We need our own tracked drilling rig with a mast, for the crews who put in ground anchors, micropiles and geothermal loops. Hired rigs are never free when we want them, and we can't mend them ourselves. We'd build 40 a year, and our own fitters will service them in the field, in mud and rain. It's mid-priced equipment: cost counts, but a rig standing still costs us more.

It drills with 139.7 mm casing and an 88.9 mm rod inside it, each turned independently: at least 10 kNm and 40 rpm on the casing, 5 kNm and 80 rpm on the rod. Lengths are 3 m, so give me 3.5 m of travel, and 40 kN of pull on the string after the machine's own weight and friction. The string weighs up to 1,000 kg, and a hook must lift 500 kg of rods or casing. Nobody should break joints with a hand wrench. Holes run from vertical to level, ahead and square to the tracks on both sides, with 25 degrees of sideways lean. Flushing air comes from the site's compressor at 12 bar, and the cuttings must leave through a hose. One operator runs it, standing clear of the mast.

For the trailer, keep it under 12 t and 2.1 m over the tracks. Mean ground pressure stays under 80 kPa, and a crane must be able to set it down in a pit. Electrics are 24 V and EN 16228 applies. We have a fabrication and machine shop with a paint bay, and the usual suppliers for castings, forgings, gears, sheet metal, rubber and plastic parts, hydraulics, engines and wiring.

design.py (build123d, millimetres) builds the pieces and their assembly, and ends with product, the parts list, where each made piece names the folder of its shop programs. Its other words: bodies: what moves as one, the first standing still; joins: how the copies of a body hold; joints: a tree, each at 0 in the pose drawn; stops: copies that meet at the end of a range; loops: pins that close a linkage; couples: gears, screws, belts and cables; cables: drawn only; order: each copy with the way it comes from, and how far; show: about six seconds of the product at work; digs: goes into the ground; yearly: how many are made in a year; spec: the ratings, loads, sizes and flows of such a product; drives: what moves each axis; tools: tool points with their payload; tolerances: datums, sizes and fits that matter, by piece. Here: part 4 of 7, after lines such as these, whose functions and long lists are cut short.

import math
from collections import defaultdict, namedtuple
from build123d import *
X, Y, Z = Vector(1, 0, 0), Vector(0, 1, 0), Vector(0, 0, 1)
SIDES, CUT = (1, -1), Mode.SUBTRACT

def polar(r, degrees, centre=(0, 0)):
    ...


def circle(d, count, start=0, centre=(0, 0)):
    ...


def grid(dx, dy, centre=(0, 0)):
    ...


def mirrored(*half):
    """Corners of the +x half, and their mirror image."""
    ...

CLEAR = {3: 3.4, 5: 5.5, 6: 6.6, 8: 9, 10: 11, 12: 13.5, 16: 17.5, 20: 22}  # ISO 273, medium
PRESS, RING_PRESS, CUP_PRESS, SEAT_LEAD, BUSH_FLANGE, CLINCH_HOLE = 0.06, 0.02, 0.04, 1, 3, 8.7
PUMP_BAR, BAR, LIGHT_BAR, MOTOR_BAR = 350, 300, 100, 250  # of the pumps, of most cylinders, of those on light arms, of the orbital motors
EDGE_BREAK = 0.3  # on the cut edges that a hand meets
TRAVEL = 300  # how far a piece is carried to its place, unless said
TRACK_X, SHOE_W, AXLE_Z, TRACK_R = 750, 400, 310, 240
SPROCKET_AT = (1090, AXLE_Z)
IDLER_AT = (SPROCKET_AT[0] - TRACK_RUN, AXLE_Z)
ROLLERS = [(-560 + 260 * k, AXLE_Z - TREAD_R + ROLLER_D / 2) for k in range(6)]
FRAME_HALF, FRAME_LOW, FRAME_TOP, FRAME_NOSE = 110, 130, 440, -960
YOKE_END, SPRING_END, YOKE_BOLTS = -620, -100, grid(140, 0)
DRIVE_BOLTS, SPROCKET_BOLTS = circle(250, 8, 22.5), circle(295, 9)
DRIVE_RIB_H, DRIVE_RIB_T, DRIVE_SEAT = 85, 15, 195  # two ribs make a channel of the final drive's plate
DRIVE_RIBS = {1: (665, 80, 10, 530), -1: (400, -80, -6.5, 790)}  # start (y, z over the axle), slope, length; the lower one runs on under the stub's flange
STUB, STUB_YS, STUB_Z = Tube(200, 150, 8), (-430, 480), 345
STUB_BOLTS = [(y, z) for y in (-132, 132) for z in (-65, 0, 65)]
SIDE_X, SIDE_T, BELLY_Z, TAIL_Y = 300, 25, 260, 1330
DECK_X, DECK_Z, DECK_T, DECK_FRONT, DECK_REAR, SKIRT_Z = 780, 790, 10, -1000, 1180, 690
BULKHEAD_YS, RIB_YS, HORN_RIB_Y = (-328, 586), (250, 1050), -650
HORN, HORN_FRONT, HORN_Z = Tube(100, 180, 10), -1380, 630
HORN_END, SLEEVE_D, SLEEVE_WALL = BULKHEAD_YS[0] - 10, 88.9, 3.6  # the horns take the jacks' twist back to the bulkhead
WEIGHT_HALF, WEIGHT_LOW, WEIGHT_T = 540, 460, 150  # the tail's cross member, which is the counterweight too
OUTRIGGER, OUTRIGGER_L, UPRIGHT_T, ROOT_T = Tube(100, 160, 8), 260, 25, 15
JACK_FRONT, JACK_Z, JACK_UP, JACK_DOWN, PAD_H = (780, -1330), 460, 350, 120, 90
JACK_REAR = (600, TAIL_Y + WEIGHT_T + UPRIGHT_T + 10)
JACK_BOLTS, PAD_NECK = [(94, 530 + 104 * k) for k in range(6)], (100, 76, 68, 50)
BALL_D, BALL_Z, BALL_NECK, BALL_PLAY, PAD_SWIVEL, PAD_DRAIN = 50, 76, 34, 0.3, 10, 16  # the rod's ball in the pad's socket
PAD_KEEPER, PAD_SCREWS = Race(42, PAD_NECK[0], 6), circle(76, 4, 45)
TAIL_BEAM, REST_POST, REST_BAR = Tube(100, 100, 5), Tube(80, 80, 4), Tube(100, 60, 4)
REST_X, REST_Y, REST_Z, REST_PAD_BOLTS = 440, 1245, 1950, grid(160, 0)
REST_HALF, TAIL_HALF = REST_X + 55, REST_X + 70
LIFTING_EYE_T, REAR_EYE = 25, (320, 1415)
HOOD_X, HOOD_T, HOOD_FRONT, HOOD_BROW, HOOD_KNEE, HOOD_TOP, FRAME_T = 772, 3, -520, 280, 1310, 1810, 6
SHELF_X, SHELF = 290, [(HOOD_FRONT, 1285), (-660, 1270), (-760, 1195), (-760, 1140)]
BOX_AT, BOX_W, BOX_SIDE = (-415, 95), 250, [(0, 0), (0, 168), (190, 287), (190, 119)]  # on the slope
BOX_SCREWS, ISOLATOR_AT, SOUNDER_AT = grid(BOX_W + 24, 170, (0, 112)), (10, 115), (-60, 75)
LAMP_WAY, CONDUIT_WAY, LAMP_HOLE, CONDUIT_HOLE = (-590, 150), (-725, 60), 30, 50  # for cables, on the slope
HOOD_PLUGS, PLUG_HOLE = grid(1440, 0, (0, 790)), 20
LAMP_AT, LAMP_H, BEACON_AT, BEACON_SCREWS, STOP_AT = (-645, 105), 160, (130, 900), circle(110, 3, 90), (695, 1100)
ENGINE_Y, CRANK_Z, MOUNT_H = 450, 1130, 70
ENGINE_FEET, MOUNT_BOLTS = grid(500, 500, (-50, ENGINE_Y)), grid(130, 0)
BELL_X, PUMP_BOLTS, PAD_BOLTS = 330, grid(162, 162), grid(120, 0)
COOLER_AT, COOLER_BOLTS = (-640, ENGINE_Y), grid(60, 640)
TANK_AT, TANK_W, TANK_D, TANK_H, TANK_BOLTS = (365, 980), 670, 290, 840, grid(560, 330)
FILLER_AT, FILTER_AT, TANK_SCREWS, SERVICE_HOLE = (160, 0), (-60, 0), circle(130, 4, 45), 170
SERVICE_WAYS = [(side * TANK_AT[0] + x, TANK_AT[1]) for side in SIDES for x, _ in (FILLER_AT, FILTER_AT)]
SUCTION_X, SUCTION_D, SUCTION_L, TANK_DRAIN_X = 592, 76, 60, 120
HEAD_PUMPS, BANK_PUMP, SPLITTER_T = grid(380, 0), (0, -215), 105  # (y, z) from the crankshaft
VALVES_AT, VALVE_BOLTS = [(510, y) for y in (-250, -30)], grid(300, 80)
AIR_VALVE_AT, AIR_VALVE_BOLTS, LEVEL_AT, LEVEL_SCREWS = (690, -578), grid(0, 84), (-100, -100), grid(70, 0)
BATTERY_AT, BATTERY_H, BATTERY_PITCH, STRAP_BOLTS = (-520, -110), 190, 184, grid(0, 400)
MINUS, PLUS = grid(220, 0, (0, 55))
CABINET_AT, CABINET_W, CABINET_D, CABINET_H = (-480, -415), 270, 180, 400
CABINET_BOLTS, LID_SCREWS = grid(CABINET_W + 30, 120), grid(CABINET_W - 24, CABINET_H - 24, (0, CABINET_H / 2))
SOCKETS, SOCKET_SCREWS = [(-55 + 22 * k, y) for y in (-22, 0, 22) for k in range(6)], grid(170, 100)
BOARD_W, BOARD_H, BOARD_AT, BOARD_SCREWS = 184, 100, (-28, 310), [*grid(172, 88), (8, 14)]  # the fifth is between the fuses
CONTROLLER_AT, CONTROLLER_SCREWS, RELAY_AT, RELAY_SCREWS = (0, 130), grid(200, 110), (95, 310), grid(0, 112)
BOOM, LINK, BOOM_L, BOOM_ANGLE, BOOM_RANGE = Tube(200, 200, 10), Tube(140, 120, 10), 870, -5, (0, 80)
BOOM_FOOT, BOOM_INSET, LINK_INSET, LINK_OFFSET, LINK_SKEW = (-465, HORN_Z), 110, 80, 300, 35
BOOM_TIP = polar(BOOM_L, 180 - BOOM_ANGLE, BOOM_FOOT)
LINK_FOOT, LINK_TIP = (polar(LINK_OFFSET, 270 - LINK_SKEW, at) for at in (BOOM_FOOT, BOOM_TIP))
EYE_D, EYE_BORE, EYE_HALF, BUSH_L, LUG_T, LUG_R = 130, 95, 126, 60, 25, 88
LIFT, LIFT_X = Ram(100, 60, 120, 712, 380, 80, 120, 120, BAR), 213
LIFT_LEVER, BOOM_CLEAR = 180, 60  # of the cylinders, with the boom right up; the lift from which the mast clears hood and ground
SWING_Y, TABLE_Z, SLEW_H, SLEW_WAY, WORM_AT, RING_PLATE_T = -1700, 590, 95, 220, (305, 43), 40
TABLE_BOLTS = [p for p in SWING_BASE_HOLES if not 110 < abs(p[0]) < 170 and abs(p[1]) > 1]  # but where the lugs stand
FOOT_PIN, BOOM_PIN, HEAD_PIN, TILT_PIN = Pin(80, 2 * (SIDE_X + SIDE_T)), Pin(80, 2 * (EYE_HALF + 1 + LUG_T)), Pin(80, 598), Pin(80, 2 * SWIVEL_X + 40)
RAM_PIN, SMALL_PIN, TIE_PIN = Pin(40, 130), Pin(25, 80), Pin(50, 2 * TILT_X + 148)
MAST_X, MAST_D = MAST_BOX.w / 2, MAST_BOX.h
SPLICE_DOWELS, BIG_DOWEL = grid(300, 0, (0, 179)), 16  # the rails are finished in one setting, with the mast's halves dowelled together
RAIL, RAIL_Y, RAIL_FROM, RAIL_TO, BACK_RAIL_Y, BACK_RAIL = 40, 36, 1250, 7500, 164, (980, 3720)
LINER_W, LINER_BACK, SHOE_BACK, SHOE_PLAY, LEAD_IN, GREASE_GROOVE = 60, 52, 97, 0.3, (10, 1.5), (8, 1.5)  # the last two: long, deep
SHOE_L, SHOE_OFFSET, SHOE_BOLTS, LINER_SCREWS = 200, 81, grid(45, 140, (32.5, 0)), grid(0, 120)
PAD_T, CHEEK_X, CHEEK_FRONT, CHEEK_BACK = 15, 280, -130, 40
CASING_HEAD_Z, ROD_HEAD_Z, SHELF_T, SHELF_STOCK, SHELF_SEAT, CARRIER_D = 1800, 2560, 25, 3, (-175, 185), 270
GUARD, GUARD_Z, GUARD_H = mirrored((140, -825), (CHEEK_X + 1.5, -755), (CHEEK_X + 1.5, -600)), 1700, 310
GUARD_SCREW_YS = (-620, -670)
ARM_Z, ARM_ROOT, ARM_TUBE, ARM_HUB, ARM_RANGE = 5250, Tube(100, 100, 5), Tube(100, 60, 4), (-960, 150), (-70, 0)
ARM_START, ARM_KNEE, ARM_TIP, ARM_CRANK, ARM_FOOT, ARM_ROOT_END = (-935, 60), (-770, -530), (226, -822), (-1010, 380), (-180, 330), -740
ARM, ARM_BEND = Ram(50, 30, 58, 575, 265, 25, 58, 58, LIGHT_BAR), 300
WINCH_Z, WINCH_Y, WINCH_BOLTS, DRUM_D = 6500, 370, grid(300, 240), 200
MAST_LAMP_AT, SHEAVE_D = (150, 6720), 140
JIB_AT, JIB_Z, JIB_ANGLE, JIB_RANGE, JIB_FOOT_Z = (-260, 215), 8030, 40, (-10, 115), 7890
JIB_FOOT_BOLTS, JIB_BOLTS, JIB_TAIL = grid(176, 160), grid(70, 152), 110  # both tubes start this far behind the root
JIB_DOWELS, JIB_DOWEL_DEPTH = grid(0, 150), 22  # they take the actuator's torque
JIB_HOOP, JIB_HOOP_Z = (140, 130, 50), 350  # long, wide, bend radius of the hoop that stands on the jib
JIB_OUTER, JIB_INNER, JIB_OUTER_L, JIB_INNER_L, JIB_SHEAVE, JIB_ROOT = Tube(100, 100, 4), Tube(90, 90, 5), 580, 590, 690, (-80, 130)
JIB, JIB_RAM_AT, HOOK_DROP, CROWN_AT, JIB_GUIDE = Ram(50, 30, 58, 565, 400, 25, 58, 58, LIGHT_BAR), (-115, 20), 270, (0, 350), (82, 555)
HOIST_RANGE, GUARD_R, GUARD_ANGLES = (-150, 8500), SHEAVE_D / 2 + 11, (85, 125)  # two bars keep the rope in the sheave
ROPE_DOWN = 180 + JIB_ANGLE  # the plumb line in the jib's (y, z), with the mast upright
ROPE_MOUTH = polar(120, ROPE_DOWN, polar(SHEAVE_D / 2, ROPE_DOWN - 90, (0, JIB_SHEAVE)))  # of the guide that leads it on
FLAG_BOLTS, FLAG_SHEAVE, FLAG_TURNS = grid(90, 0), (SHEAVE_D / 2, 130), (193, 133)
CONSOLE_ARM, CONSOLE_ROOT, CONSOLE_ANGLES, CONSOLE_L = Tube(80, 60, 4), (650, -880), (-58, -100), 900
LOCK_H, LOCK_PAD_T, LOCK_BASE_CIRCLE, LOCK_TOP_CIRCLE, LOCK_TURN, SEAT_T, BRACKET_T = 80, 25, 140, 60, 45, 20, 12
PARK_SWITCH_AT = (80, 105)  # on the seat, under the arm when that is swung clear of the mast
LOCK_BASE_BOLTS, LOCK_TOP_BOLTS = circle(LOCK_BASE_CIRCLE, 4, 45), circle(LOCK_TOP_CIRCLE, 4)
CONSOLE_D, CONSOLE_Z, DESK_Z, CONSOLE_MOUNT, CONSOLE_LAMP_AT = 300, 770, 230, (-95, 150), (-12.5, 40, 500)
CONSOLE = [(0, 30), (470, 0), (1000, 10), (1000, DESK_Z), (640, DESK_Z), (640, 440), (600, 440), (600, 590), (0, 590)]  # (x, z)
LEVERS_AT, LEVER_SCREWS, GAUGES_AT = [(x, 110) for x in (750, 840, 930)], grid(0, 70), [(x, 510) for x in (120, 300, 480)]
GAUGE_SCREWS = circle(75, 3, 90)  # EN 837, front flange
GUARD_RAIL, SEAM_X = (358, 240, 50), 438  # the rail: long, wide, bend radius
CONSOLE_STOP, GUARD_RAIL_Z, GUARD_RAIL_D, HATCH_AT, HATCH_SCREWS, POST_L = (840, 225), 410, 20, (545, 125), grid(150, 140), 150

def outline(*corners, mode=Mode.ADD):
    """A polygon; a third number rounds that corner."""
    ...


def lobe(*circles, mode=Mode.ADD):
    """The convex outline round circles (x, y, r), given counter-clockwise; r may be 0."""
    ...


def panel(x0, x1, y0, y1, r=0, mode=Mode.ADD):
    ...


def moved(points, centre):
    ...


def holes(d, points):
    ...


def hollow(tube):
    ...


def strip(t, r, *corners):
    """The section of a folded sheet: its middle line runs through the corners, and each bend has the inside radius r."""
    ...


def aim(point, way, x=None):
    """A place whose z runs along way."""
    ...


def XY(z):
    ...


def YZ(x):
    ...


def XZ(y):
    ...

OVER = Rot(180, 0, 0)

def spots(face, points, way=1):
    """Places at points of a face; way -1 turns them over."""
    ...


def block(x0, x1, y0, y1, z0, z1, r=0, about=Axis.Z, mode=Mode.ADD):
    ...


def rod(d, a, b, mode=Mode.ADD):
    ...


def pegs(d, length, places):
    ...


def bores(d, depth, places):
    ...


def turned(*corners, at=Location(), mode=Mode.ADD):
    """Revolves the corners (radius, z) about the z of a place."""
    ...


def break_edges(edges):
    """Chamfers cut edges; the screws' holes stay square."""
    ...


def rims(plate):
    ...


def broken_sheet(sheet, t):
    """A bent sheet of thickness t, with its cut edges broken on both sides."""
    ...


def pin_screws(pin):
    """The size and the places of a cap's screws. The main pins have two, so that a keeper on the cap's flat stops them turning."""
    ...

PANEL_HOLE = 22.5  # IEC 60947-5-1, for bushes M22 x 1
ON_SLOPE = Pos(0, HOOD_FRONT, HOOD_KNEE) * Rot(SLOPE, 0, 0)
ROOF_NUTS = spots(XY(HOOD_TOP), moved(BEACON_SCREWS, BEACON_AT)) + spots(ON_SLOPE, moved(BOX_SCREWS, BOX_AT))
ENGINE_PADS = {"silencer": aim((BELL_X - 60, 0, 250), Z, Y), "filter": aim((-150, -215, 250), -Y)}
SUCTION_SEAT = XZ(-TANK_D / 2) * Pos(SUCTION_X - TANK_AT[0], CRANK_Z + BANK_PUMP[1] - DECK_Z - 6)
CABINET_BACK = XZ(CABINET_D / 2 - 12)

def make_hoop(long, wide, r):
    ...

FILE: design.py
def bent_head_guard():
    with BuildPart() as p:
        with BuildSketch():
            strip(3, 6, *GUARD[2::-1], *GUARD[:2:-1])
        extrude(amount=GUARD_H)
        bores(CLEAR[8], 3, [aim((side * (CHEEK_X + 3), y, CASING_HEAD_Z - SHELF_T / 2 - GUARD_Z), side * X) for side in SIDES for y in GUARD_SCREW_YS])
        bores(18, 3, spots(XZ(GUARD[0][1] - 1.5), grid(110, 0, (0, GUARD_H - 35))))
    return p.part


def make_head_guard():
    with BuildPart() as p:
        add(broken_sheet(bent_head_guard(), 3))
        chamfer([e for e in p.edges() if e.is_closed and e.radius > CLEAR[8] / 2 + 1], EDGE_BREAK)  # the open holes in its front
    return p.part


def make_guard_chin():
    with BuildPart() as p:
        with BuildSketch():
            outline(*mirrored((GUARD[0][0], GUARD[0][1] - 1), (GUARD[1][0] + 1, GUARD[1][1] - 1), (GUARD[1][0] + 1, -735), (140, -640)))
        extrude(amount=3)
        break_edges(rims(p))
    return p.part


# Rod arm
ARM_LEGS = [(a, math.dist(a, b), math.degrees(math.atan2(b[1] - a[1], b[0] - a[0]))) for a, b in ((ARM_START, ARM_KNEE), (ARM_KNEE, ARM_TIP))]
ARM_ENDS = [aim((*at, 0), Vector(polar(1, leg[2])), Vector(polar(1, leg[2] + 90))) for at, leg in zip((ARM_START, ARM_TIP), ARM_LEGS)]
ARM_SETBACK = ARM_BEND * math.tan(math.radians(ARM_LEGS[1][2] - ARM_LEGS[0][2]) / 2)
KNEE_T, KNEE_CENTRE = 4, polar(ARM_BEND, ARM_LEGS[0][2] + 90, polar(-ARM_SETBACK, ARM_LEGS[0][2], ARM_KNEE))
ARM_BUFFER = ARM_ENDS[1] * aim((ARM_TUBE.w / 2, 0, -220), X)


def make_arm_root():
    with BuildPart() as p:
        with BuildSketch():
            hollow(ARM_ROOT)
        extrude(amount=-ARM_ROOT_END - MAST_X)
        break_edges(rims(p))
    return p.part

def make_arm_fork():
    with BuildPart() as p:
        with BuildSketch():
            lobe((*ARM_HUB, 52), (ARM_ROOT_END + 160, ARM_HUB[1] - 32, 0), (ARM_ROOT_END + 160, ARM_HUB[1] + 32, 0))
            holes(RAM_PIN.d, [ARM_HUB])
        extrude(amount=15)
        break_edges(rims(p))
    return p.part


def make_arm_gusset():
    with BuildPart() as p:
        with BuildSketch():
            outline((0, 0), (380, 0), (380, 20), (20, 170), (0, 170))
        extrude(amount=10)
        break_edges(rims(p))
    return p.part


def make_arm_crank():
    with BuildPart() as p:
        with BuildSketch():
            lobe((*ARM_CRANK, 32), (*ARM_HUB, 62))
            lobe((*polar(200, ARM_LEGS[0][2], ARM_START), 30), (*ARM_HUB, 62))
            holes(80.4, [ARM_HUB])
            holes(SMALL_PIN.d, [ARM_CRANK])
        extrude(amount=10)
        break_edges(rims(p))
    return p.part


def make_buffer_seat():
    with BuildPart() as p:
        with BuildSketch():
            Circle(22)
            holes(8, [(0, 0)])
        extrude(amount=15)
    return p.part


def make_arm_bow():
    with BuildPart() as p:
        with BuildLine() as path:
            FilletPolyline(ARM_START, ARM_KNEE, ARM_TIP, radius=ARM_BEND)
        with BuildSketch(Plane(ARM_ENDS[0])):
            hollow(ARM_TUBE)
        sweep(path=path.line)
    return p.part


def make_knee_plate():
    """A doubler over the arm's bend, drawn about the bend's centre."""
    with BuildPart() as p:
        with BuildSketch():
            with BuildLine(mode=Mode.PRIVATE) as bend:
                CenterArc((0, 0), ARM_BEND, ARM_LEGS[0][2] - 90, ARM_LEGS[1][2] - ARM_LEGS[0][2])
            SlotArc(bend.edges()[0], ARM_TUBE.w - 20)
        extrude(amount=KNEE_T)
        break_edges(rims(p))
    return p.part


def make_arm_cap():
    with BuildPart() as p:
        with BuildSketch():
            RectangleRounded(ARM_TUBE.w, ARM_TUBE.h + 30, 8)
            holes(12, [(0, 0)])
        extrude(amount=6)
    return p.part


def make_arm_buffer():
    with BuildPart() as p:
        turned((0, -12), (4, -12), (4, 0), (22, 0), (30, 6), (28, 40), (0, 40))
    return p.part


# Winch and jib
WINCH = "winch 10 kN with 20 m of 8 mm rope: orbital motor, planetary gearbox, spring brake and CAN encoder"
WINCH_H = WINCH_Y - MAST_D - 20


def make_winch_frame():
    with BuildPart() as p:
        block(-175, 175, -145, 145, 0, 15)
        with BuildSketch(Plane.YZ.offset(105), Plane.YZ.offset(-125)):
            lobe((-90, 15, 0), (90, 15, 0), (0, WINCH_H, 90))
        extrude(amount=20)
        rod(59.9, (-110, 0, WINCH_H), (110, 0, WINCH_H))
        rod(150, (125, 0, WINCH_H), (220, 0, WINCH_H))
        block(220, 330, -45, 45, WINCH_H - 45, WINCH_H + 45, 15, Axis.X)
        bores(CLEAR[16], 15, spots(XY(15), WINCH_BOLTS))
    return p.part


def make_winch_drum():
    with BuildPart() as p:
        turned((30, -104), (128, -104), (128, -94), (DRUM_D / 2, -94), (DRUM_D / 2, 94), (128, 94), (128, 104), (30, 104))
    return p.part


def make_sheave():
    with BuildPart() as p:
        half = [(SMALL_PIN.d / 2, 29.5), (25, 29.5), (25, 15), (SHEAVE_D / 2 + 8, 15), (SHEAVE_D / 2 + 8, 11), (SHEAVE_D / 2 - 5, 4)]
        turned(*half, *((r, -z) for r, z in reversed(half)))
    return p.part


FLAG = "swivelling fairlead for 8 mm rope, sheave 140, 10 kN"


def make_flag_foot():
    with BuildPart() as p:
        block(-62, 62, -30, 30, 0, 12, 10)
        rod(40, (0, 0, 12), (0, 0, 45))
        turned((0, 0), (15, 0), (10, 12), (10, 45), (0, 45), mode=CUT)
        bores(CLEAR[12], 12, spots(XY(12), FLAG_BOLTS))
    return p.part


def make_flag_head():
    """The rope comes up the swivel's axis, and the sheave swings toward its pull."""
    with BuildPart() as p:
        turned((20.05, 13), (29, 13), (29, 52), (10, 52), (10, 45.1), (20.05, 45.1))
        with BuildSketch(Plane.XZ.offset(12), Plane.XZ.offset(-18)):
            lobe((-22, 46, 0), (30, 46, 0), (*FLAG_SHEAVE, SHEAVE_D / 2 + 10))
        extrude(amount=6)
        pegs(SHEAVE_D - 9, 24, [XZ(12) * Pos(*FLAG_SHEAVE)])
    return p.part


ACTUATOR = f"helical rotary actuator, 180 degrees, 6 kNm at {BAR} bar, with CAN encoder"
ACTUATOR_FOOT = YZ(-MAST_X - 20 - JIB_AT[0]) * Pos(0, JIB_FOOT_Z - JIB_Z)


def make_jib_actuator():
    with BuildPart() as p:
        foot, z = -MAST_X - 20 - JIB_AT[0], JIB_FOOT_Z - JIB_Z
        block(foot - 20, foot, -108, 108, z - 100, z + 100, 10, Axis.X)
        block(0, foot - 20, -40, 40, z - 90, z + 90)
        turned((0, -330), (72, -330), (72, -310), (68, -310), (68, -26), (0, -26))
        rod(60, (0, 0, -200), (0, 0, -26), CUT)
        bores(CLEAR[16], 20, spots(ACTUATOR_FOOT * XY(-20), JIB_FOOT_BOLTS, -1))
    return p.part


def make_jib_shaft():
    with BuildPart() as p:
        turned((0, -199.9), (29.95, -199.9), (29.95, -25.9), (97, -25.9), (97, 0), (0, 0))
        bores(12, 26, spots(XY(0), JIB_BOLTS))
        bores(BIG_DOWEL, JIB_DOWEL_DEPTH, spots(XY(0), JIB_DOWELS))
    return p.part


def make_jib_base():
    with BuildPart() as p:
        with BuildSketch():
            panel(-110, 72, -99, 99, 25)
            holes(CLEAR[12], JIB_BOLTS)
            holes(BIG_DOWEL, JIB_DOWELS)
        extrude(amount=15)
    return p.part


def make_jib_cheek():
    """In (x, z) on the jib's base."""
    with BuildPart() as p:
        with BuildSketch():
            lobe((-100, 0, 0), (60, 0, 0), (JIB_ROOT[0] + 25, JIB_ROOT[1] - 20, 34), (*polar(140, 180 - JIB_ANGLE, JIB_ROOT), 30))
        extrude(amount=10)
    return p.part


def make_jib_tube():
    with BuildPart() as p:
        with BuildSketch(Plane.XY.offset(-JIB_TAIL)):
            hollow(JIB_OUTER)
        extrude(amount=JIB_TAIL + JIB_OUTER_L)
        break_edges(rims(p))
    return p.part


def make_jib_extension():
    with BuildPart() as p:
        with BuildSketch(Plane.XY.offset(-JIB_TAIL)):
            hollow(JIB_INNER)
        extrude(amount=JIB_TAIL + JIB_INNER_L)
    return p.part


def make_jib_hoop():
    return make_hoop(*JIB_HOOP)


def make_flag_seat():
    """A collar round the jib's mouth, which carries the fairlead."""
    with BuildPart() as p:
        with BuildSketch():
            panel(-70, 70, -72, JIB_GUIDE[0] + 35, 15)
            RectangleRounded(JIB_OUTER.w, JIB_OUTER.h, 2 * JIB_OUTER.wall, mode=CUT)
            holes(30, [(0, JIB_GUIDE[0])])
            holes(12, moved(FLAG_BOLTS, (0, JIB_GUIDE[0])))
        extrude(amount=20)
    return p.part


def make_jib_end():
    with BuildPart() as p:
        with BuildSketch():
            RectangleRounded(104, 104, 6)
        extrude(amount=10)
    return p.part


def make_jib_head():
    with BuildPart() as p:
        with BuildSketch():
            eye, guide, end = (JIB_RAM_AT[0], JIB_RAM_AT[1] + JIB.closed), polar(-32, ROPE_DOWN, ROPE_MOUTH), JIB_INNER_L + 10
            lobe((48, end, 0), (0, JIB_SHEAVE, GUARD_R + 8), (*guide, 22), (*eye, 28))
            panel(-78, 78, end - 60, end, mode=CUT)
            holes(SMALL_PIN.d, [(0, JIB_SHEAVE), eye])
        extrude(amount=10)
    return p.part


def make_load_pin():
    """Its head lies on z = 0, with a flat for the keeper."""
    with BuildPart() as p:
        r, end = SMALL_PIN.d / 2 - 0.02, -SMALL_PIN.grip
        turned((0, end), (r - 1, end), (r, end + 2), (r, 0), (18, 0), (18, 24), (7, 24), (7, 36), (0, 36))
        block(-18, 18, -18, -SMALL_PIN.d / 2, 0, 24, mode=CUT)
        bores(10, 20, [XY(end) * OVER])
    return p.part


def make_rope_guard():
    with BuildPart() as p:
        with BuildSketch():
            Rectangle(60, 20)
        extrude(amount=6)
    return p.part


def make_rope_guide():
    """A bell mouth, whose wide end is at z = 0."""
    with BuildPart() as p:
        turned((29, 0), (30, -1), (30, -39), (29, -40), (7, -40), (6, -38), (6, -33), (7, -25), (10, -16), (15, -8), (24, 0))
    return p.part


def make_hook():
    with BuildPart() as p:
        turned((0, 0), (12, 0), (32, -30), (32, -130), (14, -150), (12, -175), (0, -175))
        with BuildSketch(Plane.XZ):
            with Locations((0, -205)):
                Circle(40)
                Circle(22, mode=CUT)
            outline((10, -205), (50, -205), (50, -175), (16, -180), mode=CUT)
        extrude(amount=9, both=True)
        rod(6, (8, 0, -170), (28, 0, -209))  # latch
    return p.part


# Console
LOCK = f"swivel with a hand-lever friction lock of 1.2 kNm, 6 kNm tilting moment, {2 * LOCK_TURN} degrees"


def make_swivel_foot():
    with BuildPart() as p:
        turned((0, 0), (85, 0), (85, 14), (52, 14), (52, 50), (25, 50), (25, 20), (30, 20), (30, 10), (0, 10))
        with BuildSketch(Plane.XY.offset(50)):
            SlotArc(Edge.make_three_point_arc(*(polar(40, a) for a in (-LOCK_TURN, 0, LOCK_TURN))), 12)
        extrude(amount=-12, mode=CUT)
        turned((0, 50), (6, 50), (6, 100), (11, 105), (11, 135), (0, 138), at=aim((0, 0, 32), -Y))
        bores(CLEAR[12], 14, spots(XY(14), LOCK_BASE_BOLTS))
    return p.part


def make_swivel_head():
    with BuildPart() as p:
        turned((0, 10.1), (29.9, 10.1), (29.9, 19.9), (24.95, 19.9), (24.95, 50), (52, 50), (52, LOCK_H), (0, LOCK_H))
        rod(11.9, (40, 0, 39), (40, 0, 50))
        bores(12, 22, spots(XY(LOCK_H), LOCK_TOP_BOLTS))
    return p.part


def make_arm_seat():
    with BuildPart() as p:
        with BuildSketch():
            panel(-100, 100, -105, 245, 30)
            holes(12, circle(LOCK_BASE_CIRCLE, 4, CONSOLE_ANGLES[0] + LOCK_TURN + 45))
            holes(12, [PARK_SWITCH_AT])
        extrude(amount=SEAT_T)
        break_edges(rims(p))
    return p.part


def make_park_switch():
    with BuildPart() as p:
        turned((0, -16), (6, -16), (6, 0), (15, 0), (15, LOCK_H - 6), (14, LOCK_H - 5), (0, LOCK_H - 5))
    return p.part


def make_arm_pad():
    with BuildPart() as p:
        with BuildSketch():
            lobe((0, 0, 88), (240, -52, 0), (240, 52, 0))
            holes(12, LOCK_BASE_BOLTS)
            holes(CLEAR[12], LOCK_TOP_BOLTS)
        extrude(amount=LOCK_PAD_T)
        break_edges(rims(p))
    return p.part


def make_console_link():
    with BuildPart() as p:
        with BuildSketch():
            hollow(CONSOLE_ARM)
        extrude(amount=CONSOLE_L - 200)
    return p.part


def make_console_pad():
    with BuildPart() as p:
        with BuildSketch():
            lobe((0, 0, 60), (-CONSOLE_MOUNT[0] - BRACKET_T, -110, 0), (-CONSOLE_MOUNT[0] - BRACKET_T, 110, 0))
            holes(CLEAR[12], circle(LOCK_TOP_CIRCLE, 4, CONSOLE_ANGLES[1] + LOCK_TURN))
        extrude(amount=LOCK_PAD_T)
    return p.part


def make_console_bracket():
    with BuildPart() as p:
        with BuildSketch():
            panel(0, CONSOLE_D, 275, 475, 10)
        extrude(amount=BRACKET_T)
    return p.part


def make_rail_seat():
    with BuildPart() as p:
        with BuildSketch():
            panel(3, CONSOLE_D - 3, GUARD_RAIL_Z - 70, GUARD_RAIL_Z + 22, 6)
        extrude(amount=BRACKET_T)
    return p.part


def make_console_ledge():
    """Runs round the console's back and side, under the gauges' hood."""
    with BuildPart() as p:
        with BuildSketch():
            outline((-30, -18, 10), (CONSOLE[5][0], -18, 10), (CONSOLE[5][0], 0), (-BRACKET_T, 0), (-BRACKET_T, CONSOLE_D), (-30, CONSOLE_D, 10))
        extrude(amount=10)
        break_edges(rims(p))
    return p.part


def make_console_rib():
    """Stiffens the back, and ties the guard rail's seat into it."""
    with BuildPart() as p:
        with BuildSketch():
            end, top = CONSOLE[5]
            outline((SEAM_X - 12, 8), (SEAM_X + 12, 8), (SEAM_X + 12, top - 65, 15), (SEAM_X + 110, top - 65), (end, top - 42), (end, top), (SEAM_X - 12, top))
        extrude(amount=5)
        break_edges(rims(p))
    return p.part


def make_desk_lamp():
    with BuildPart() as p:
        rod(10, (0, 0, -16), (0, 0, 0))
        rod(24, (0, 0, 0), (0, 0, 45))
        rod(14, (0, 0, 30), (70, 0, 55))
        turned((0, -20), (58, -20), (58, -24), (68, -24), (68, -8), (45, 28), (0, 38), at=aim((120, 0, 80), (-0.3, 0, 1)))
    return p.part


HATCH_NUTS, LEVER_NUTS = spots(XZ(0), moved(HATCH_SCREWS, HATCH_AT)), spots(XY(DESK_Z), [p for at in LEVERS_AT for p in moved(LEVER_SCREWS, at)])


def make_console_back():
    with BuildPart() as p:
        with BuildSketch():
            outline(*[(*c, 4) for c in CONSOLE])
            panel(HATCH_AT[0] - 60, HATCH_AT[0] + 60, HATCH_AT[1] - 55, HATCH_AT[1] + 55, 10, CUT)
            holes(CLINCH_HOLE, moved(HATCH_SCREWS, HATCH_AT))
            panel(150, 290, 60, 215, 10, CUT)
        extrude(amount=3)
        break_edges(rims(p))
    return p.part


def make_console_front():
    with BuildPart() as p:
        with BuildSketch():
            outline(*[(*c, 4) for c in CONSOLE])
            holes(65, GAUGES_AT)
            holes(3, [p for at in GAUGES_AT for p in moved(GAUGE_SCREWS, at)])
        extrude(amount=3)
        break_edges(rims(p))
    return p.part


def console_band(*corners):
    with BuildSketch(Plane.XZ.offset(-3)) as band:
        strip(3, 3, *corners)
    extrude(band.sketch, CONSOLE_D - 6, dir=Y)


def bent_console_floor():
    with BuildPart() as p:
        console_band((4, 32), (470, 2), (996, 12))
    return p.part


def make_console_floor():
    return broken_sheet(bent_console_floor(), 3)


def bent_console_hood():
    with BuildPart() as p:
        console_band((1.5, 34), (1.5, 588), (598, 588), (598, 441))
    return p.part


def make_console_hood():
    return broken_sheet(bent_console_hood(), 3)


def bent_console_desk():
    with BuildPart() as p:
        console_band((590, 439), (638, 439), (638, DESK_Z - 1.5), (998, DESK_Z - 1.5), (998, 14))
        bores(CLINCH_HOLE, 3, LEVER_NUTS)
        bores(40, 3, spots(XY(DESK_Z), LEVERS_AT))
        bores(PANEL_HOLE, 3, spots(XY(DESK_Z), [CONSOLE_STOP]))
    return p.part


def make_console_desk():
    return broken_sheet(bent_console_desk(), 3)


def make_console_hatch():
    with BuildPart() as p:
        with BuildSketch():
            RectangleRounded(180, 170, 8)
            holes(CLEAR[6], HATCH_SCREWS)
        extrude(amount=3)
    return p.part


def make_guard_rail():
    return make_hoop(*GUARD_RAIL)


def make_lever():
    with BuildPart() as p:
        block(-30, 30, -45, 45, 0, 6, 8)
        turned((0, -50), (19, -50), (19, 6), (26, 6), (20, 45), (7, 60), (7, 95), (16, 105), (18, 135), (0, 145))
        bores(CLEAR[6], 6, spots(XY(6), LEVER_SCREWS))
    return p.part


def make_gauge():
    with BuildPart() as p:
        turned((0, -32), (32, -32), (32, 0), (42.5, 0), (42.5, 2), (33, 2), (32, 7), (0, 7))
        bores(CLEAR[3], 2, spots(XY(2), GAUGE_SCREWS))
    return p.part


# Where each copy goes, what it moves with, how it is joined, and in which order
places, bodies, joins = defaultdict(list), {"frame": []}, []
joints, loops, couples, drives, stops = [], [], [], [], []


class Unit:
    """A sub-assembly with a frame of its own. Pieces are put in the order of assembly."""

    def __init__(self, name, frame=Location(), body="frame"):
        self.name, self.frame, self.body, self.steps = name, frame, body, []

    def point(self, *xyz):
        return (self.frame * Pos(*xyz)).position

    def way(self, way):
        return (self.point(*Vector(way)) - self.frame.position).normalized()

    def copy(self, piece, spot, body=None):
        places[piece].append(self.frame * spot)
        name = f"{piece}-{len(places[piece])}"
        bodies.setdefault(body or self.body, []).append(name)
        return name

    def step(self, names, way, travel=TRAVEL):
        if not self.steps:
            self.steps.append({"put": names})
        elif isinstance(way, str):
            self.steps.append({"put": names, "in_place": way})
        elif isinstance(way, list):
            self.steps.append({"put": names, "path": [list(self.way(move) * Vector(move).length) for move in way]})
        else:
            self.steps.append({"put": names, "from": list(self.way(way)), "travel": travel})

    def put(self, piece, spot, way=None, body=None, travel=TRAVEL, **held):
        """Puts one copy, from way or along its own z; weld=, press= and the like name what it is joined to."""
        name = self.copy(piece, spot, body)
        self.step([name], way or Plane(spot).z_dir, travel)
        for kind, others in held.items():
            joins.extend([name, other, kind] for other in ([others] if isinstance(others, str) else others))
        return name

    def pair(self, first, second, way, travel=TRAVEL):
        """The two parts of a bought unit, each as (piece, spot, body)."""
        names = [self.copy(*first), self.copy(*second)]
        self.step(names, way, travel)
        return names

    def screws(self, size, spots, body=None, via=()):
        """Screws that go in along their axes; via is the way by which they are brought there."""
        way, length = Plane(spots[0]).z_dir, int(size.split("x")[1]) + 5
        self.step([self.copy(size, spot, body) for spot in spots], [way * length, *via] if via else way, length)

    def in_panel(self, piece, spot, t, *via):
        """A switch that a nut holds in a sheet of thickness t; via is the way by which the nut is brought there."""
        self.put(piece, spot, travel=60)
        self.put("Panel nut", spot * XY(-t) * OVER, [Plane(spot).z_dir * -60, *via])

    def clinched(self, piece, spot, holes, t, way=None, **held):
        """A sheet of thickness t, with self-clinching nuts pressed into the far side of its holes before it is put."""
        sheet = Unit(f"{piece} {len(places[piece]) + 1}", self.frame, self.body)
        name = sheet.put(piece, spot, **held)
        for hole in holes:
            sheet.put("Clinch nut M6", hole * XY(-t) * OVER, travel=20, press=name)
        self.fit(sheet, way or Plane(spot).z_dir)
        return name

    def fit(self, unit, way=None, travel=TRAVEL):
        self.steps.append({"group": unit.name, "steps": unit.steps}) if self.steps else self.steps.extend(unit.steps)
        if self.steps[-1].get("group") == unit.name:
            self.step(["@" + unit.name], way, travel)

    def lugs(self, piece, at, axis, out, gap, t, base):
        """Two lugs welded to base, which point along out."""
        return [self.put(piece, aim(Vector(at) + axis * start, axis, out.cross(axis)), out, weld=base) for start in (gap / 2, -gap / 2 - t)]

    def bushes(self, piece, at, axis, half, eye, d=EYE_D):
        self.put("Grease nipple", aim(at, axis) * YZ(d / 2), travel=20)
        for side in SIDES:
            self.put(piece, aim(Vector(at) + axis * side * (half - BUSH_FLANGE), axis * side), press=eye)

    def pivot(self, piece, pin, at, axis, body=None, flat=None):
        """A pin that goes in from axis, and the caps that are screwed to its ends; flat is the way their flats run."""
        cap, ends = {80: "Large cap", 60: "Idler cap", 50: "Tie cap", 40: "Ram cap", 25: "Small cap"}[pin.d], [aim(Vector(at) + axis * side * pin.grip / 2, axis * side, flat) for side in SIDES]
        screw, points = pin_screws(pin)
        self.put(piece, ends[0], body=body, travel=pin.grip + 10)
        for end in ends:
            self.put(cap, end, body=body, travel=20)
            self.screws(f"Bolt M{screw}x25", spots(end * XY(8), points), body)

    def keeper(self, piece, pin, at, axis, base, flat=None):
        """The bar on base against which the flat of a pin's cap lies."""
        self.put(piece, aim(Vector(at) + axis * pin.grip / 2, axis, flat) * Pos(0, -pin.d / 2 - 0.5), travel=20, weld=base)

    def ram(self, kind, a, b, axis, way, barrel, piston):
        """A cylinder from pin a to pin b, with the bodies of its two parts."""
        along = Vector(b) - Vector(a)
        return self.pair((f"{kind} barrel", aim(a, along, axis), barrel), (f"{kind} rod", aim(b, along, axis), piston), way)

    def joint(self, name, kind, on, moves, at, axis, span=None, **more):
        joints.append({"name": name, "type": kind, "on": on, "moves": moves, "at": list(self.point(*at)), "axis": list(self.way(axis)), **({"range": list(span)} if span else {}), **more})

    def linked_ram(self, kind, ram, name, a, b, axis, way, on, moves):
        """A cylinder that swings on its foot and closes a loop with its eye."""
        names, length = self.ram(kind, a, b, axis, way, f"{name} barrel", f"{name} rod"), math.dist(a, b)
        self.joint(f"{name} barrel", "hinge", on, f"{name} barrel", a, axis)
        self.joint(f"{name} rod", "slide", f"{name} barrel", f"{name} rod", b, Vector(b) - Vector(a), (ram.closed - length, ram.closed + ram.stroke - length))
        loops.append({"between": [f"{name} rod", moves], "at": list(self.point(*b)), "axis": list(self.way(axis))})
        return names


def drive(joint, by, rated, speed, brake=True):
    """Relief valves open a tenth over the working pressure. Load-holding valves and self-locking worms stand as a brake, and
    where two like cylinders or motors share a joint, by names one and the rating is that of both"""
    drives.append({"joint": joint, "by": by, "rated": round(rated), "peak": round(1.1 * rated), "speed": speed, "brake": brake})


def push(bore, bar=BAR):
    return math.pi / 4 * bore**2 * bar / 10


def pull(ram):
    return push(ram.bore, ram.bar) - push(ram.rod, ram.bar)


def lengthwise(side, x, t):
    """For a plate drawn in (y, z) that lies from x to x + t on that side."""
    return YZ(x if side > 0 else -x - t)


def crosswise(side, y, t):
    """For a plate drawn in (x, z) that lies from y to y + t, turned round on the -x side."""
    return XZ(y + t) if side > 0 else Pos(0, y, 0) * Rot(0, 0, 180) * XZ(0)


def on_wall(side, x, y, z):
    """For a rail that starts at z and is welded to a wall at x on that side."""
    return aim((side * (x + RAIL / 2), y, z), Z, X * side)


def shoes(unit, rail_x, rail_y, zs, face, body):
    """Sets four lined shoes on a pair of rails, with their bolt faces toward y = face; with a negative rail_x they grip from inside."""
    for side in SIDES:
        for z in zs:
            shoe = Unit(f"shoe {len(places['Guide shoe']) + 1}", unit.frame * aim((side * rail_x, rail_y, z), Z * -side * face, X * side), body)
            shoe.put("Guide shoe", Pos())
            shoe.put("Shoe liner", Pos(), -X)
            shoe.screws("Screw M8x55", spots(YZ(SHOE_BACK), LINER_SCREWS))
            shoe.put("Grease nipple", YZ(SHOE_BACK), travel=20)
            unit.fit(shoe, [X * side * 50, Y * face * TRAVEL])


# Bolts from M12 up are of class 10.9, and every thread is set with thread locker; the joint faces of the heads and of the tanks'
# fittings take liquid gasket. Locker, gasket, oil and grease aren't drawn
NAMES = {1: "left", -1: "right"}
rig = Unit("rig")

# Chassis
belly = rig.put("Belly plate", XY(BELLY_Z + 10))
bulkheads = [rig.put("Chassis bulkhead", XZ(y), Z, weld=belly) for y in BULKHEAD_YS]
webs = [rig.put("Foot web", lengthwise(side, EYE_HALF + 1, LUG_T), Z, weld=[belly, bulkheads[0]]) for side in SIDES]
rig.keeper("Boom keeper", BOOM_PIN, (0, *BOOM_FOOT), X, webs[0])
chassis = {side: rig.put("Chassis side", lengthwise(side, SIDE_X, SIDE_T), X * side, weld=[belly, *bulkheads]) for side in SIDES}
rig.keeper("Boom keeper", FOOT_PIN, (0, *LINK_FOOT), X, chassis[1])
weight = rig.put("Tail weight", XZ(TAIL_Y + WEIGHT_T), Y, weld=chassis.values())
ribs, outer = [], SIDE_X + SIDE_T
for side in SIDES:
    rig.put("Foot boss", lengthwise(side, SIDE_X - LUG_T, LUG_T) * Pos(*LINK_FOOT), Z, travel=500, weld=chassis[side])
    for y in STUB_YS:
        stub = rig.put("Track stub", aim((side * outer, y, STUB_Z), X * side), weld=chassis[side])
        rig.put("Stub flange", aim((side * (TRACK_X - FRAME_HALF - 40), y, STUB_Z), X * side), weld=stub)
    ribs += [rig.put("Deck rib", crosswise(side, y, 10), X * side, weld=chassis[side]) for y in RIB_YS]
    horn = rig.put("Horn", aim((side * (outer + HORN.w / 2), HORN_FRONT, HORN_Z), Y), X * side, weld=chassis[side])
    for y, way in ((HORN_FRONT, -Y), (HORN_END, Y)):
        rig.put("Horn cap", aim((side * (outer + HORN.w / 2), y, HORN_Z), way), weld=horn)
    rig.put("Horn sleeve", aim((side * outer, *BOOM_FOOT), X * side), weld=[horn, chassis[side]])
    ribs.append(rig.put("Horn rib", crosswise(side, HORN_RIB_Y, 10), X * side, weld=[horn, chassis[side]]))
    root = aim((side * (outer + HORN.w), JACK_FRONT[1] + 10 + UPRIGHT_T + OUTRIGGER.w / 2, HORN_Z), X * side)
    flange = rig.put("Outrigger flange", root, weld=horn)
    beam = rig.put("Outrigger", root * XY(ROOT_T), weld=flange)
    for z in (-55, 0, 55):
        rig.put("Outrigger rib", aim(root.position + Vector(side * ROOT_T, -OUTRIGGER.w / 2, z + side * 6), -Z * side, X * side), -Y, weld=[flange, beam])
    for at, base in (((side * (outer + HORN.w / 2), root.position.Y, HORN_Z + HORN.h / 2), horn), ((side * REAR_EYE[0], REAR_EYE[1], DECK_Z - DECK_T), weight)):
        rig.put("Lifting eye", aim(at, Y, Z) * XY(-LIFTING_EYE_T / 2), Z, weld=base)
    rig.put("Jack upright", Pos(side * JACK_FRONT[0], 0) * crosswise(-side, JACK_FRONT[1] + 10, UPRIGHT_T), -Y, weld=beam)
    rig.put("Jack upright", Pos(side * JACK_REAR[0], 0) * crosswise(-side, TAIL_Y + WEIGHT_T, UPRIGHT_T), Y, weld=weight)
tail = rig.put("Tail beam", aim((-TAIL_HALF, REST_Y, DECK_Z - DECK_T - TAIL_BEAM.h / 2), X), Z, weld=chassis.values())
floor = rig.put("Deck", Pos(), weld=[*chassis.values(), *bulkheads, *webs, *ribs])
rig.put("Battery frame", Pos(*BATTERY_AT, DECK_Z), weld=floor)
rig.put("Arm seat", Pos(*CONSOLE_ROOT, DECK_Z), weld=floor)
posts = [rig.put("Rest post", Pos(side * REST_X, REST_Y, DECK_Z - DECK_T), weld=tail) for side in SIDES]
rest = rig.put("Rest bar", aim((-REST_HALF, REST_Y, REST_Z + REST_BAR.h / 2), X), Z, weld=posts)
for side in SIDES:
    cap = rig.put("Rest cap", aim((side * REST_HALF, REST_Y, REST_Z + REST_BAR.h / 2), X * side), weld=rest)
    rig.put("Lashing eye", Pos(side * (REST_HALF + 6), 0, REST_Z + REST_BAR.h / 2) * crosswise(side, REST_Y - 7.5, 15), X * side, weld=cap)
seat = Pos(0, REST_Y, REST_Z + REST_BAR.h)
rig.put("Rest seat", seat, weld=rest)
rig.put("Rest pad", seat * XY(10))
rig.screws("Screw M8x16", spots(seat * XY(18), REST_PAD_BOLTS))


# Boom, level link and boom head: a parallelogram with the lift cylinders across it
def arm_weldment(name, foot, tube, piece, cheek, inset):
    arm = Unit(name, aim((0, *foot), (0, *polar(1, 180 - BOOM_ANGLE))), name)
    beam = arm.put(piece, XY(inset))
    cheeks = [[], []]
    for k, end in enumerate((Pos(), XY(BOOM_L) * OVER)):
        if tube == BOOM:
            arm.put("Boom cap", end * XY(inset) * OVER, weld=beam)
        cheeks[k] = [arm.put(cheek, end * lengthwise(side, tube.w / 2, 20), X * side, weld=beam) for side in SIDES]
    eyes = [arm.put("Boom eye", aim((0, 0, k * BOOM_L), X), weld=pair) for k, pair in enumerate(cheeks)]
    for k, eye in enumerate(eyes):
        arm.bushes("Large bush", (0, 0, k * BOOM_L), X, EYE_HALF, eye)
    return arm


linkage = Unit("linkage", body="boom head")
table = linkage.put("Swing table", Pos(0, SWING_Y, TABLE_Z - 25))
lugs = [linkage.put("Head lug", lengthwise(side, x, LUG_T), -Z, weld=table) for x in (EYE_HALF + 1, HEAD_PIN.grip / 2 - LUG_T) for side in SIDES]
for at in (BOOM_TIP, LINK_TIP):
    linkage.keeper("Boom keeper", HEAD_PIN, (0, *at), X, lugs[2])
swing_drive = linkage.pair(("Slew housing", Pos(0, SWING_Y, TABLE_Z)), ("Slew ring", Pos(0, SWING_Y, TABLE_Z), "swivel"), Z)
linkage.screws("Bolt M16x50", spots(Pos(0, SWING_Y, TABLE_Z - 25), TABLE_BOLTS, -1))
linkage.fit(arm_weldment("boom", BOOM_FOOT, BOOM, "Boom tube", "Boom cheek", BOOM_INSET), Y)
linkage.fit(arm_weldment("level link", LINK_FOOT, LINK, "Link tube", "Link cheek", LINK_INSET), Y)
rig.joint("boom lift", "hinge", "frame", "boom", (0, *BOOM_FOOT), -X, BOOM_RANGE)
rig.joint("boom head", "hinge", "boom", "boom head", (0, *BOOM_TIP), X)
rig.joint("level link", "hinge", "frame", "level link", (0, *LINK_FOOT), -X)
loops.append({"between": ["level link", "boom head"], "at": [0, *LINK_TIP], "axis": [1, 0, 0]})
lifts = [linkage.linked_ram("Lift", LIFT, f"{NAMES[side]} lift", (side * LIFT_X, *LINK_FOOT), (side * LIFT_X, *BOOM_TIP), X, Y, "frame", "boom head") for side in SIDES]
drive("boom lift", lifts[0], 2 * push(LIFT.bore) * LIFT_LEVER / 1000, 3)
for at in (BOOM_TIP, LINK_TIP):
    linkage.pivot("Head pin", HEAD_PIN, (0, *at), X)
rig.fit(linkage, -Y, 1500)
rig.pivot("Boom pin", BOOM_PIN, (0, *BOOM_FOOT), X)
rig.pivot("Foot pin", FOOT_PIN, (0, *LINK_FOOT), X)

# Tracks
for side in SIDES:
    x, wheel, idle = side * TRACK_X, f"{NAMES[side]} sprocket", f"{NAMES[side]} idler"
    track = Unit(f"{NAMES[side]} track")
    inner = track.put("Inner track plate", lengthwise(side, TRACK_X - FRAME_HALF - 20, 20))
    webs = [track.put("Track bulkhead", Pos(x, 0) * XZ(y), X * side, weld=inner) for y in (SPRING_END + 20, 820)]
    plate = track.put("Outer track plate", lengthwise(side, TRACK_X + FRAME_HALF, 12), X * side, weld=webs)
    top = track.put("Track top", Pos(x, 0, FRAME_TOP), weld=[inner, plate])
    for k in SIDES:
        track.put("Track skid", Pos(x, 0, FRAME_TOP + 10) * lengthwise(k, 50, 20), Z, weld=top)
        start, rise, slope, _ = DRIVE_RIBS[k]
        run = Vector(0, *polar(1, slope))
        rib = aim((x - side * (FRAME_HALF + 20), start, AXLE_Z + rise), run.cross(-X * side), run)
        track.put("Upper drive rib" if k > 0 else "Lower drive rib", rib * XY(-DRIVE_RIB_T / 2), -X * side, weld=inner)
    front = Unit(idle)
    idler = front.pair(("Idler yoke", Pos(x, *IDLER_AT)), ("Idler wheel", YZ(x) * Pos(*IDLER_AT), idle), Z)[1]
    front.put("Track adjuster", aim((x, YOKE_END, AXLE_Z), Y))
    front.screws("Bolt M16x45", spots(aim((x, YOKE_END + 20, AXLE_Z), Y), YOKE_BOLTS))
    track.fit(front, -Y, 900)
    track.screws("Bolt M16x40", spots(aim((x, SPRING_END + 20, AXLE_Z), Y), YOKE_BOLTS))
    track.step([track.copy("Track roller", YZ(x) * Pos(*at)) for at in ROLLERS], -Z)
    track.screws("Bolt M20x40", spots(YZ(x + side * (FRAME_HALF + 12)), ROLLERS, side))
    track.screws("Bolt M20x50", spots(YZ(x - side * (FRAME_HALF + 20)), ROLLERS, -side))
    axle = aim((x - side * FRAME_HALF, *SPROCKET_AT), X * side)
    motor = track.pair(("Travel motor", axle), ("Travel hub", axle, wheel), X * side)
    track.screws("Bolt M16x40", spots(axle * XY(-20), DRIVE_BOLTS, -1))
    sprocket = track.put("Track sprocket", axle * XY(90), body=wheel)
    track.screws("Bolt M16x60", spots(axle * XY(130), SPROCKET_BOLTS), wheel)
    chain = track.put("Track chain", YZ(x) * Pos(*SPROCKET_AT), "wound")  # laid round and closed with its master pin
    rig.fit(track, X * side, 500)
    rig.screws("Bolt M20x40", spots(YZ(x - side * (FRAME_HALF + 40)), [p for y in STUB_YS for p in moved(STUB_BOLTS, (y, STUB_Z))], -side), via=[-X * side * 80, -Z * 500])
    rig.joint(wheel, "hinge", "frame", wheel, (x, *SPROCKET_AT), X)
    rig.joint(idle, "hinge", "frame", idle, (x, *IDLER_AT), X)
    couples.append({"follows": idle, "drive": wheel, "between": [idler, sprocket], "belt": chain})
    drive(wheel, motor, 9000, 145)

# Jacks
for end, (x, y), face in (("front", JACK_FRONT, -1), ("rear", JACK_REAR, 1)):
    for side in SIDES:
        name, pad = f"{end} {NAMES[side]} jack", f"{end} {NAMES[side]} pad"
        jack = Unit(name, Pos(side * x, y) * Rot(0, 0, 180 * (side > 0)), name)
        parts = jack.pair(("Jack barrel", XY(JACK_Z), "frame"), ("Jack rod", XY(BALL_Z)), Z)
        jack.put("Jack pad", Pos(), -Z, pad)
        for turn, way in ((0, Y), (180, -Y)):
            seat = XY(PAD_H) * Rot(0, 0, turn)
            jack.put("Pad keeper", seat, way, pad)
            jack.screws("Screw M8x16", spots(seat * XY(PAD_KEEPER.width), PAD_SCREWS[:2]), pad, [way * TRAVEL])
        rig.fit(jack, Y * face)
        rig.screws("Bolt M16x40", [aim((side * (x - u), y + face * 10, z), Y * face) for u, z in JACK_BOLTS])
        jack.joint(name, "slide", "frame", name, (0, 0, JACK_Z), Z, (-JACK_DOWN, JACK_UP))
        jack.joint(pad, "ball", name, pad, (0, 0, BALL_Z), Z, (-PAD_SWIVEL, PAD_SWIVEL), slack=True)
        drive(name, parts, push(80), 50)

# Tanks and power pack
for side, name in zip(SIDES, ("oil tank", "fuel tank")):
    tank = Unit(name, Pos(side * TANK_AT[0], TANK_AT[1], DECK_Z))
    base = tank.put("Tank base", Pos())
    tank.put("Drain boss", Pos(TANK_DRAIN_X, 0) * OVER, weld=base)
    tank.put("Tank baffle", XY(6) * YZ(0), Z, weld=base)
    walls = [tank.put("Suction shell" if side > 0 else "Tank shell", XY(6), weld=base)]
    if side > 0:
        stub = tank.put("Suction stub", XY(6) * SUCTION_SEAT, weld=walls[0])
    walls.append(tank.put("Tank shell", XY(6) * Rot(0, 0, 180), weld=[base, *walls]))
    tank.put("Tank top", XY(6 + TANK_H), weld=walls)
    tank.put("Drain plug", Pos(TANK_DRAIN_X, 0, -20) * OVER, travel=30)
    if side > 0:
        tank.put("Suction valve", XY(6) * SUCTION_SEAT * XY(SUCTION_L), clamp=stub)
    for piece, at in (("Filler", FILLER_AT), ("Tank head", FILTER_AT)):  # the tank is cleaned through their holes
        tank.put(piece, Pos(*at, 12 + TANK_H), travel=800)
        tank.screws("Screw M6x12", spots(Pos(*at, 17 + TANK_H), TANK_SCREWS))
    rig.fit(tank, Z, 900)
    rig.screws("Bolt M10x16", spots(tank.frame * XY(6), TANK_BOLTS))
for at in ENGINE_FEET:
    rig.put("Engine mount", Pos(*at, DECK_Z))
rig.screws("Bolt M10x16", spots(XY(DECK_Z + 6), [p for at in ENGINE_FEET for p in moved(MOUNT_BOLTS, at)]))
pack = Unit("power pack", Pos(0, ENGINE_Y, CRANK_Z))
pack.put("Engine", Pos())
pack.put("Pump stack", YZ(BELL_X))
pack.screws("Bolt M16x130", spots(YZ(BELL_X + SPLITTER_T), PUMP_BOLTS))
for piece, pad in zip(("Silencer", "Air filter"), ENGINE_PADS.values()):
    pack.put(piece, pad)
    pack.screws("Bolt M10x25", spots(pad * XY(8), PAD_BOLTS))
rig.fit(pack, Z)
rig.screws("Bolt M16x40", spots(XY(DECK_Z + MOUNT_H + 15), ENGINE_FEET))
rig.put("Cooler", Pos(*COOLER_AT, DECK_Z), -X)
rig.screws("Bolt M10x20", spots(Pos(*COOLER_AT, DECK_Z + 8), COOLER_BOLTS))
for at in VALVES_AT:
    rig.put("Valve bank", Pos(*at, DECK_Z))
    rig.screws("Bolt M10x25", spots(Pos(*at, DECK_Z + 12), VALVE_BOLTS))
for piece, at, screws in (("Air valve", AIR_VALVE_AT, AIR_VALVE_BOLTS), ("Inclinometer", LEVEL_AT, LEVEL_SCREWS)):
    rig.put(piece, Pos(*at, DECK_Z))
    rig.screws("Screw M8x16", spots(Pos(*at, DECK_Z + 6), screws))
seats = [Pos(*at, DECK_Z) * Rot(0, 0, turn) for at, turn in zip(grid(0, BATTERY_PITCH, BATTERY_AT), (180, 0))]
batteries = [rig.put("Battery", seat) for seat in seats]
rig.put("Terminal fuses", seats[0] * Pos(*PLUS, BATTERY_H + 2), clamp=batteries[0])
rig.put("Battery strap", Pos(*BATTERY_AT, DECK_Z))
rig.screws("Screw M8x12", spots(Pos(*BATTERY_AT, DECK_Z + 15), STRAP_BOLTS))
cabinet = Unit("cabinet", Pos(*CABINET_AT, DECK_Z))
cabinet.put("Cabinet", Pos())
for piece, at, t, size, screws in (("Relay board", BOARD_AT, 1.6, "Screw M3x8", BOARD_SCREWS), ("Controller", CONTROLLER_AT, 5, "Screw M5x12", CONTROLLER_SCREWS), ("Safety relay", RELAY_AT, 5, "Screw M5x12", RELAY_SCREWS)):
    cabinet.put(piece, CABINET_BACK * Pos(*at))
    cabinet.screws(size, spots(CABINET_BACK * Pos(*at, t), screws))
cabinet.put("Socket plate", XY(CABINET_H))
cabinet.screws("Button M6x12", spots(XY(CABINET_H + 4), SOCKET_SCREWS))
cabinet.put("Cabinet lid", XZ(-CABINET_D / 2))
cabinet.screws("Button M6x12", spots(XZ(-CABINET_D / 2 - 4), LID_SCREWS))
rig.fit(cabinet, Z, 500)
rig.screws("Screw M8x12", spots(cabinet.frame * XY(2), CABINET_BOLTS))

# Hood
hood = Unit("hood")
roof = hood.clinched("Hood roof", Pos(), ROOF_NUTS, HOOD_T)
back = hood.put("Hood back", XZ(DECK_REAR), -Z, weld=roof)
fronts = {}
for side in SIDES:
    frame = hood.put("Hood frame", lengthwise(side, HOOD_X, FRAME_T), X * side, weld=[roof, back])
    hood.put("Hood sill", XY(DECK_Z) if side > 0 else XY(DECK_Z + FRAME_T) * Rot(0, 180, 0), -Z, weld=frame)
    fronts[side] = hood.put("Hood front", crosswise(side, HOOD_FRONT, HOOD_T), -Y, weld=[frame, roof])
    shelf = hood.put("Hood shelf", Pos(SHELF_X + HOOD_T if side > 0 else HOOD_T - HOOD_X, 0), -Y, weld=fronts[side])
    for x in (SHELF_X, HOOD_X - HOOD_T):
        hood.put("Shelf end", lengthwise(side, x, HOOD_T), -Y, weld=shelf)
post = Pos((ON_SLOPE * Pos(*LAMP_AT, 6)).position)
stem = hood.put("Slope post", post, weld=hood.put("Post foot", ON_SLOPE * Pos(*LAMP_AT), weld=roof))
hood.put("Post collar", post * XY(LAMP_H / 2), weld=stem)
hood.put("Work lamp", post * XY(LAMP_H))
hood.put("Beacon", Pos(*BEACON_AT, HOOD_TOP))
hood.screws("Button M6x14", spots(Pos(*BEACON_AT, HOOD_TOP + 6), BEACON_SCREWS))
hood.in_panel("Stop button", XZ(HOOD_FRONT) * Pos(*STOP_AT), HOOD_T, Y * 140, X * 300)
for piece, at in (("Lamp grommet", LAMP_WAY), ("Conduit grommet", CONDUIT_WAY), *(("Hood plug", at) for at in HOOD_PLUGS)):
    hood.put(piece, ON_SLOPE * Pos(*at), snap=roof)
for at in SERVICE_WAYS:
    hood.put("Blind grommet", Pos(*at, HOOD_TOP), snap=roof)
box = Unit("switch box")
base, corner = box.put("Box base", ON_SLOPE * Pos(*BOX_AT)), Pos((ON_SLOPE * Pos(*BOX_AT, HOOD_T)).position)
wrap = box.put("Box wrap", corner, weld=base)
for side in SIDES:
    box.put("Box side", corner * lengthwise(side, BOX_W / 2 - 2, 2), Z, weld=[base, wrap])
for piece, at in (("Sounder", SOUNDER_AT), ("Isolator", ISOLATOR_AT)):
    box.in_panel(piece, corner * XZ(0) * Pos(*at), 2, Vector(-at[0], 25, 10), -Z * 250)
hood.fit(box, Z)
hood.screws("Button M6x12", spots(ON_SLOPE * Pos(*BOX_AT, HOOD_T), BOX_SCREWS))
rig.fit(hood, Z, 1100)
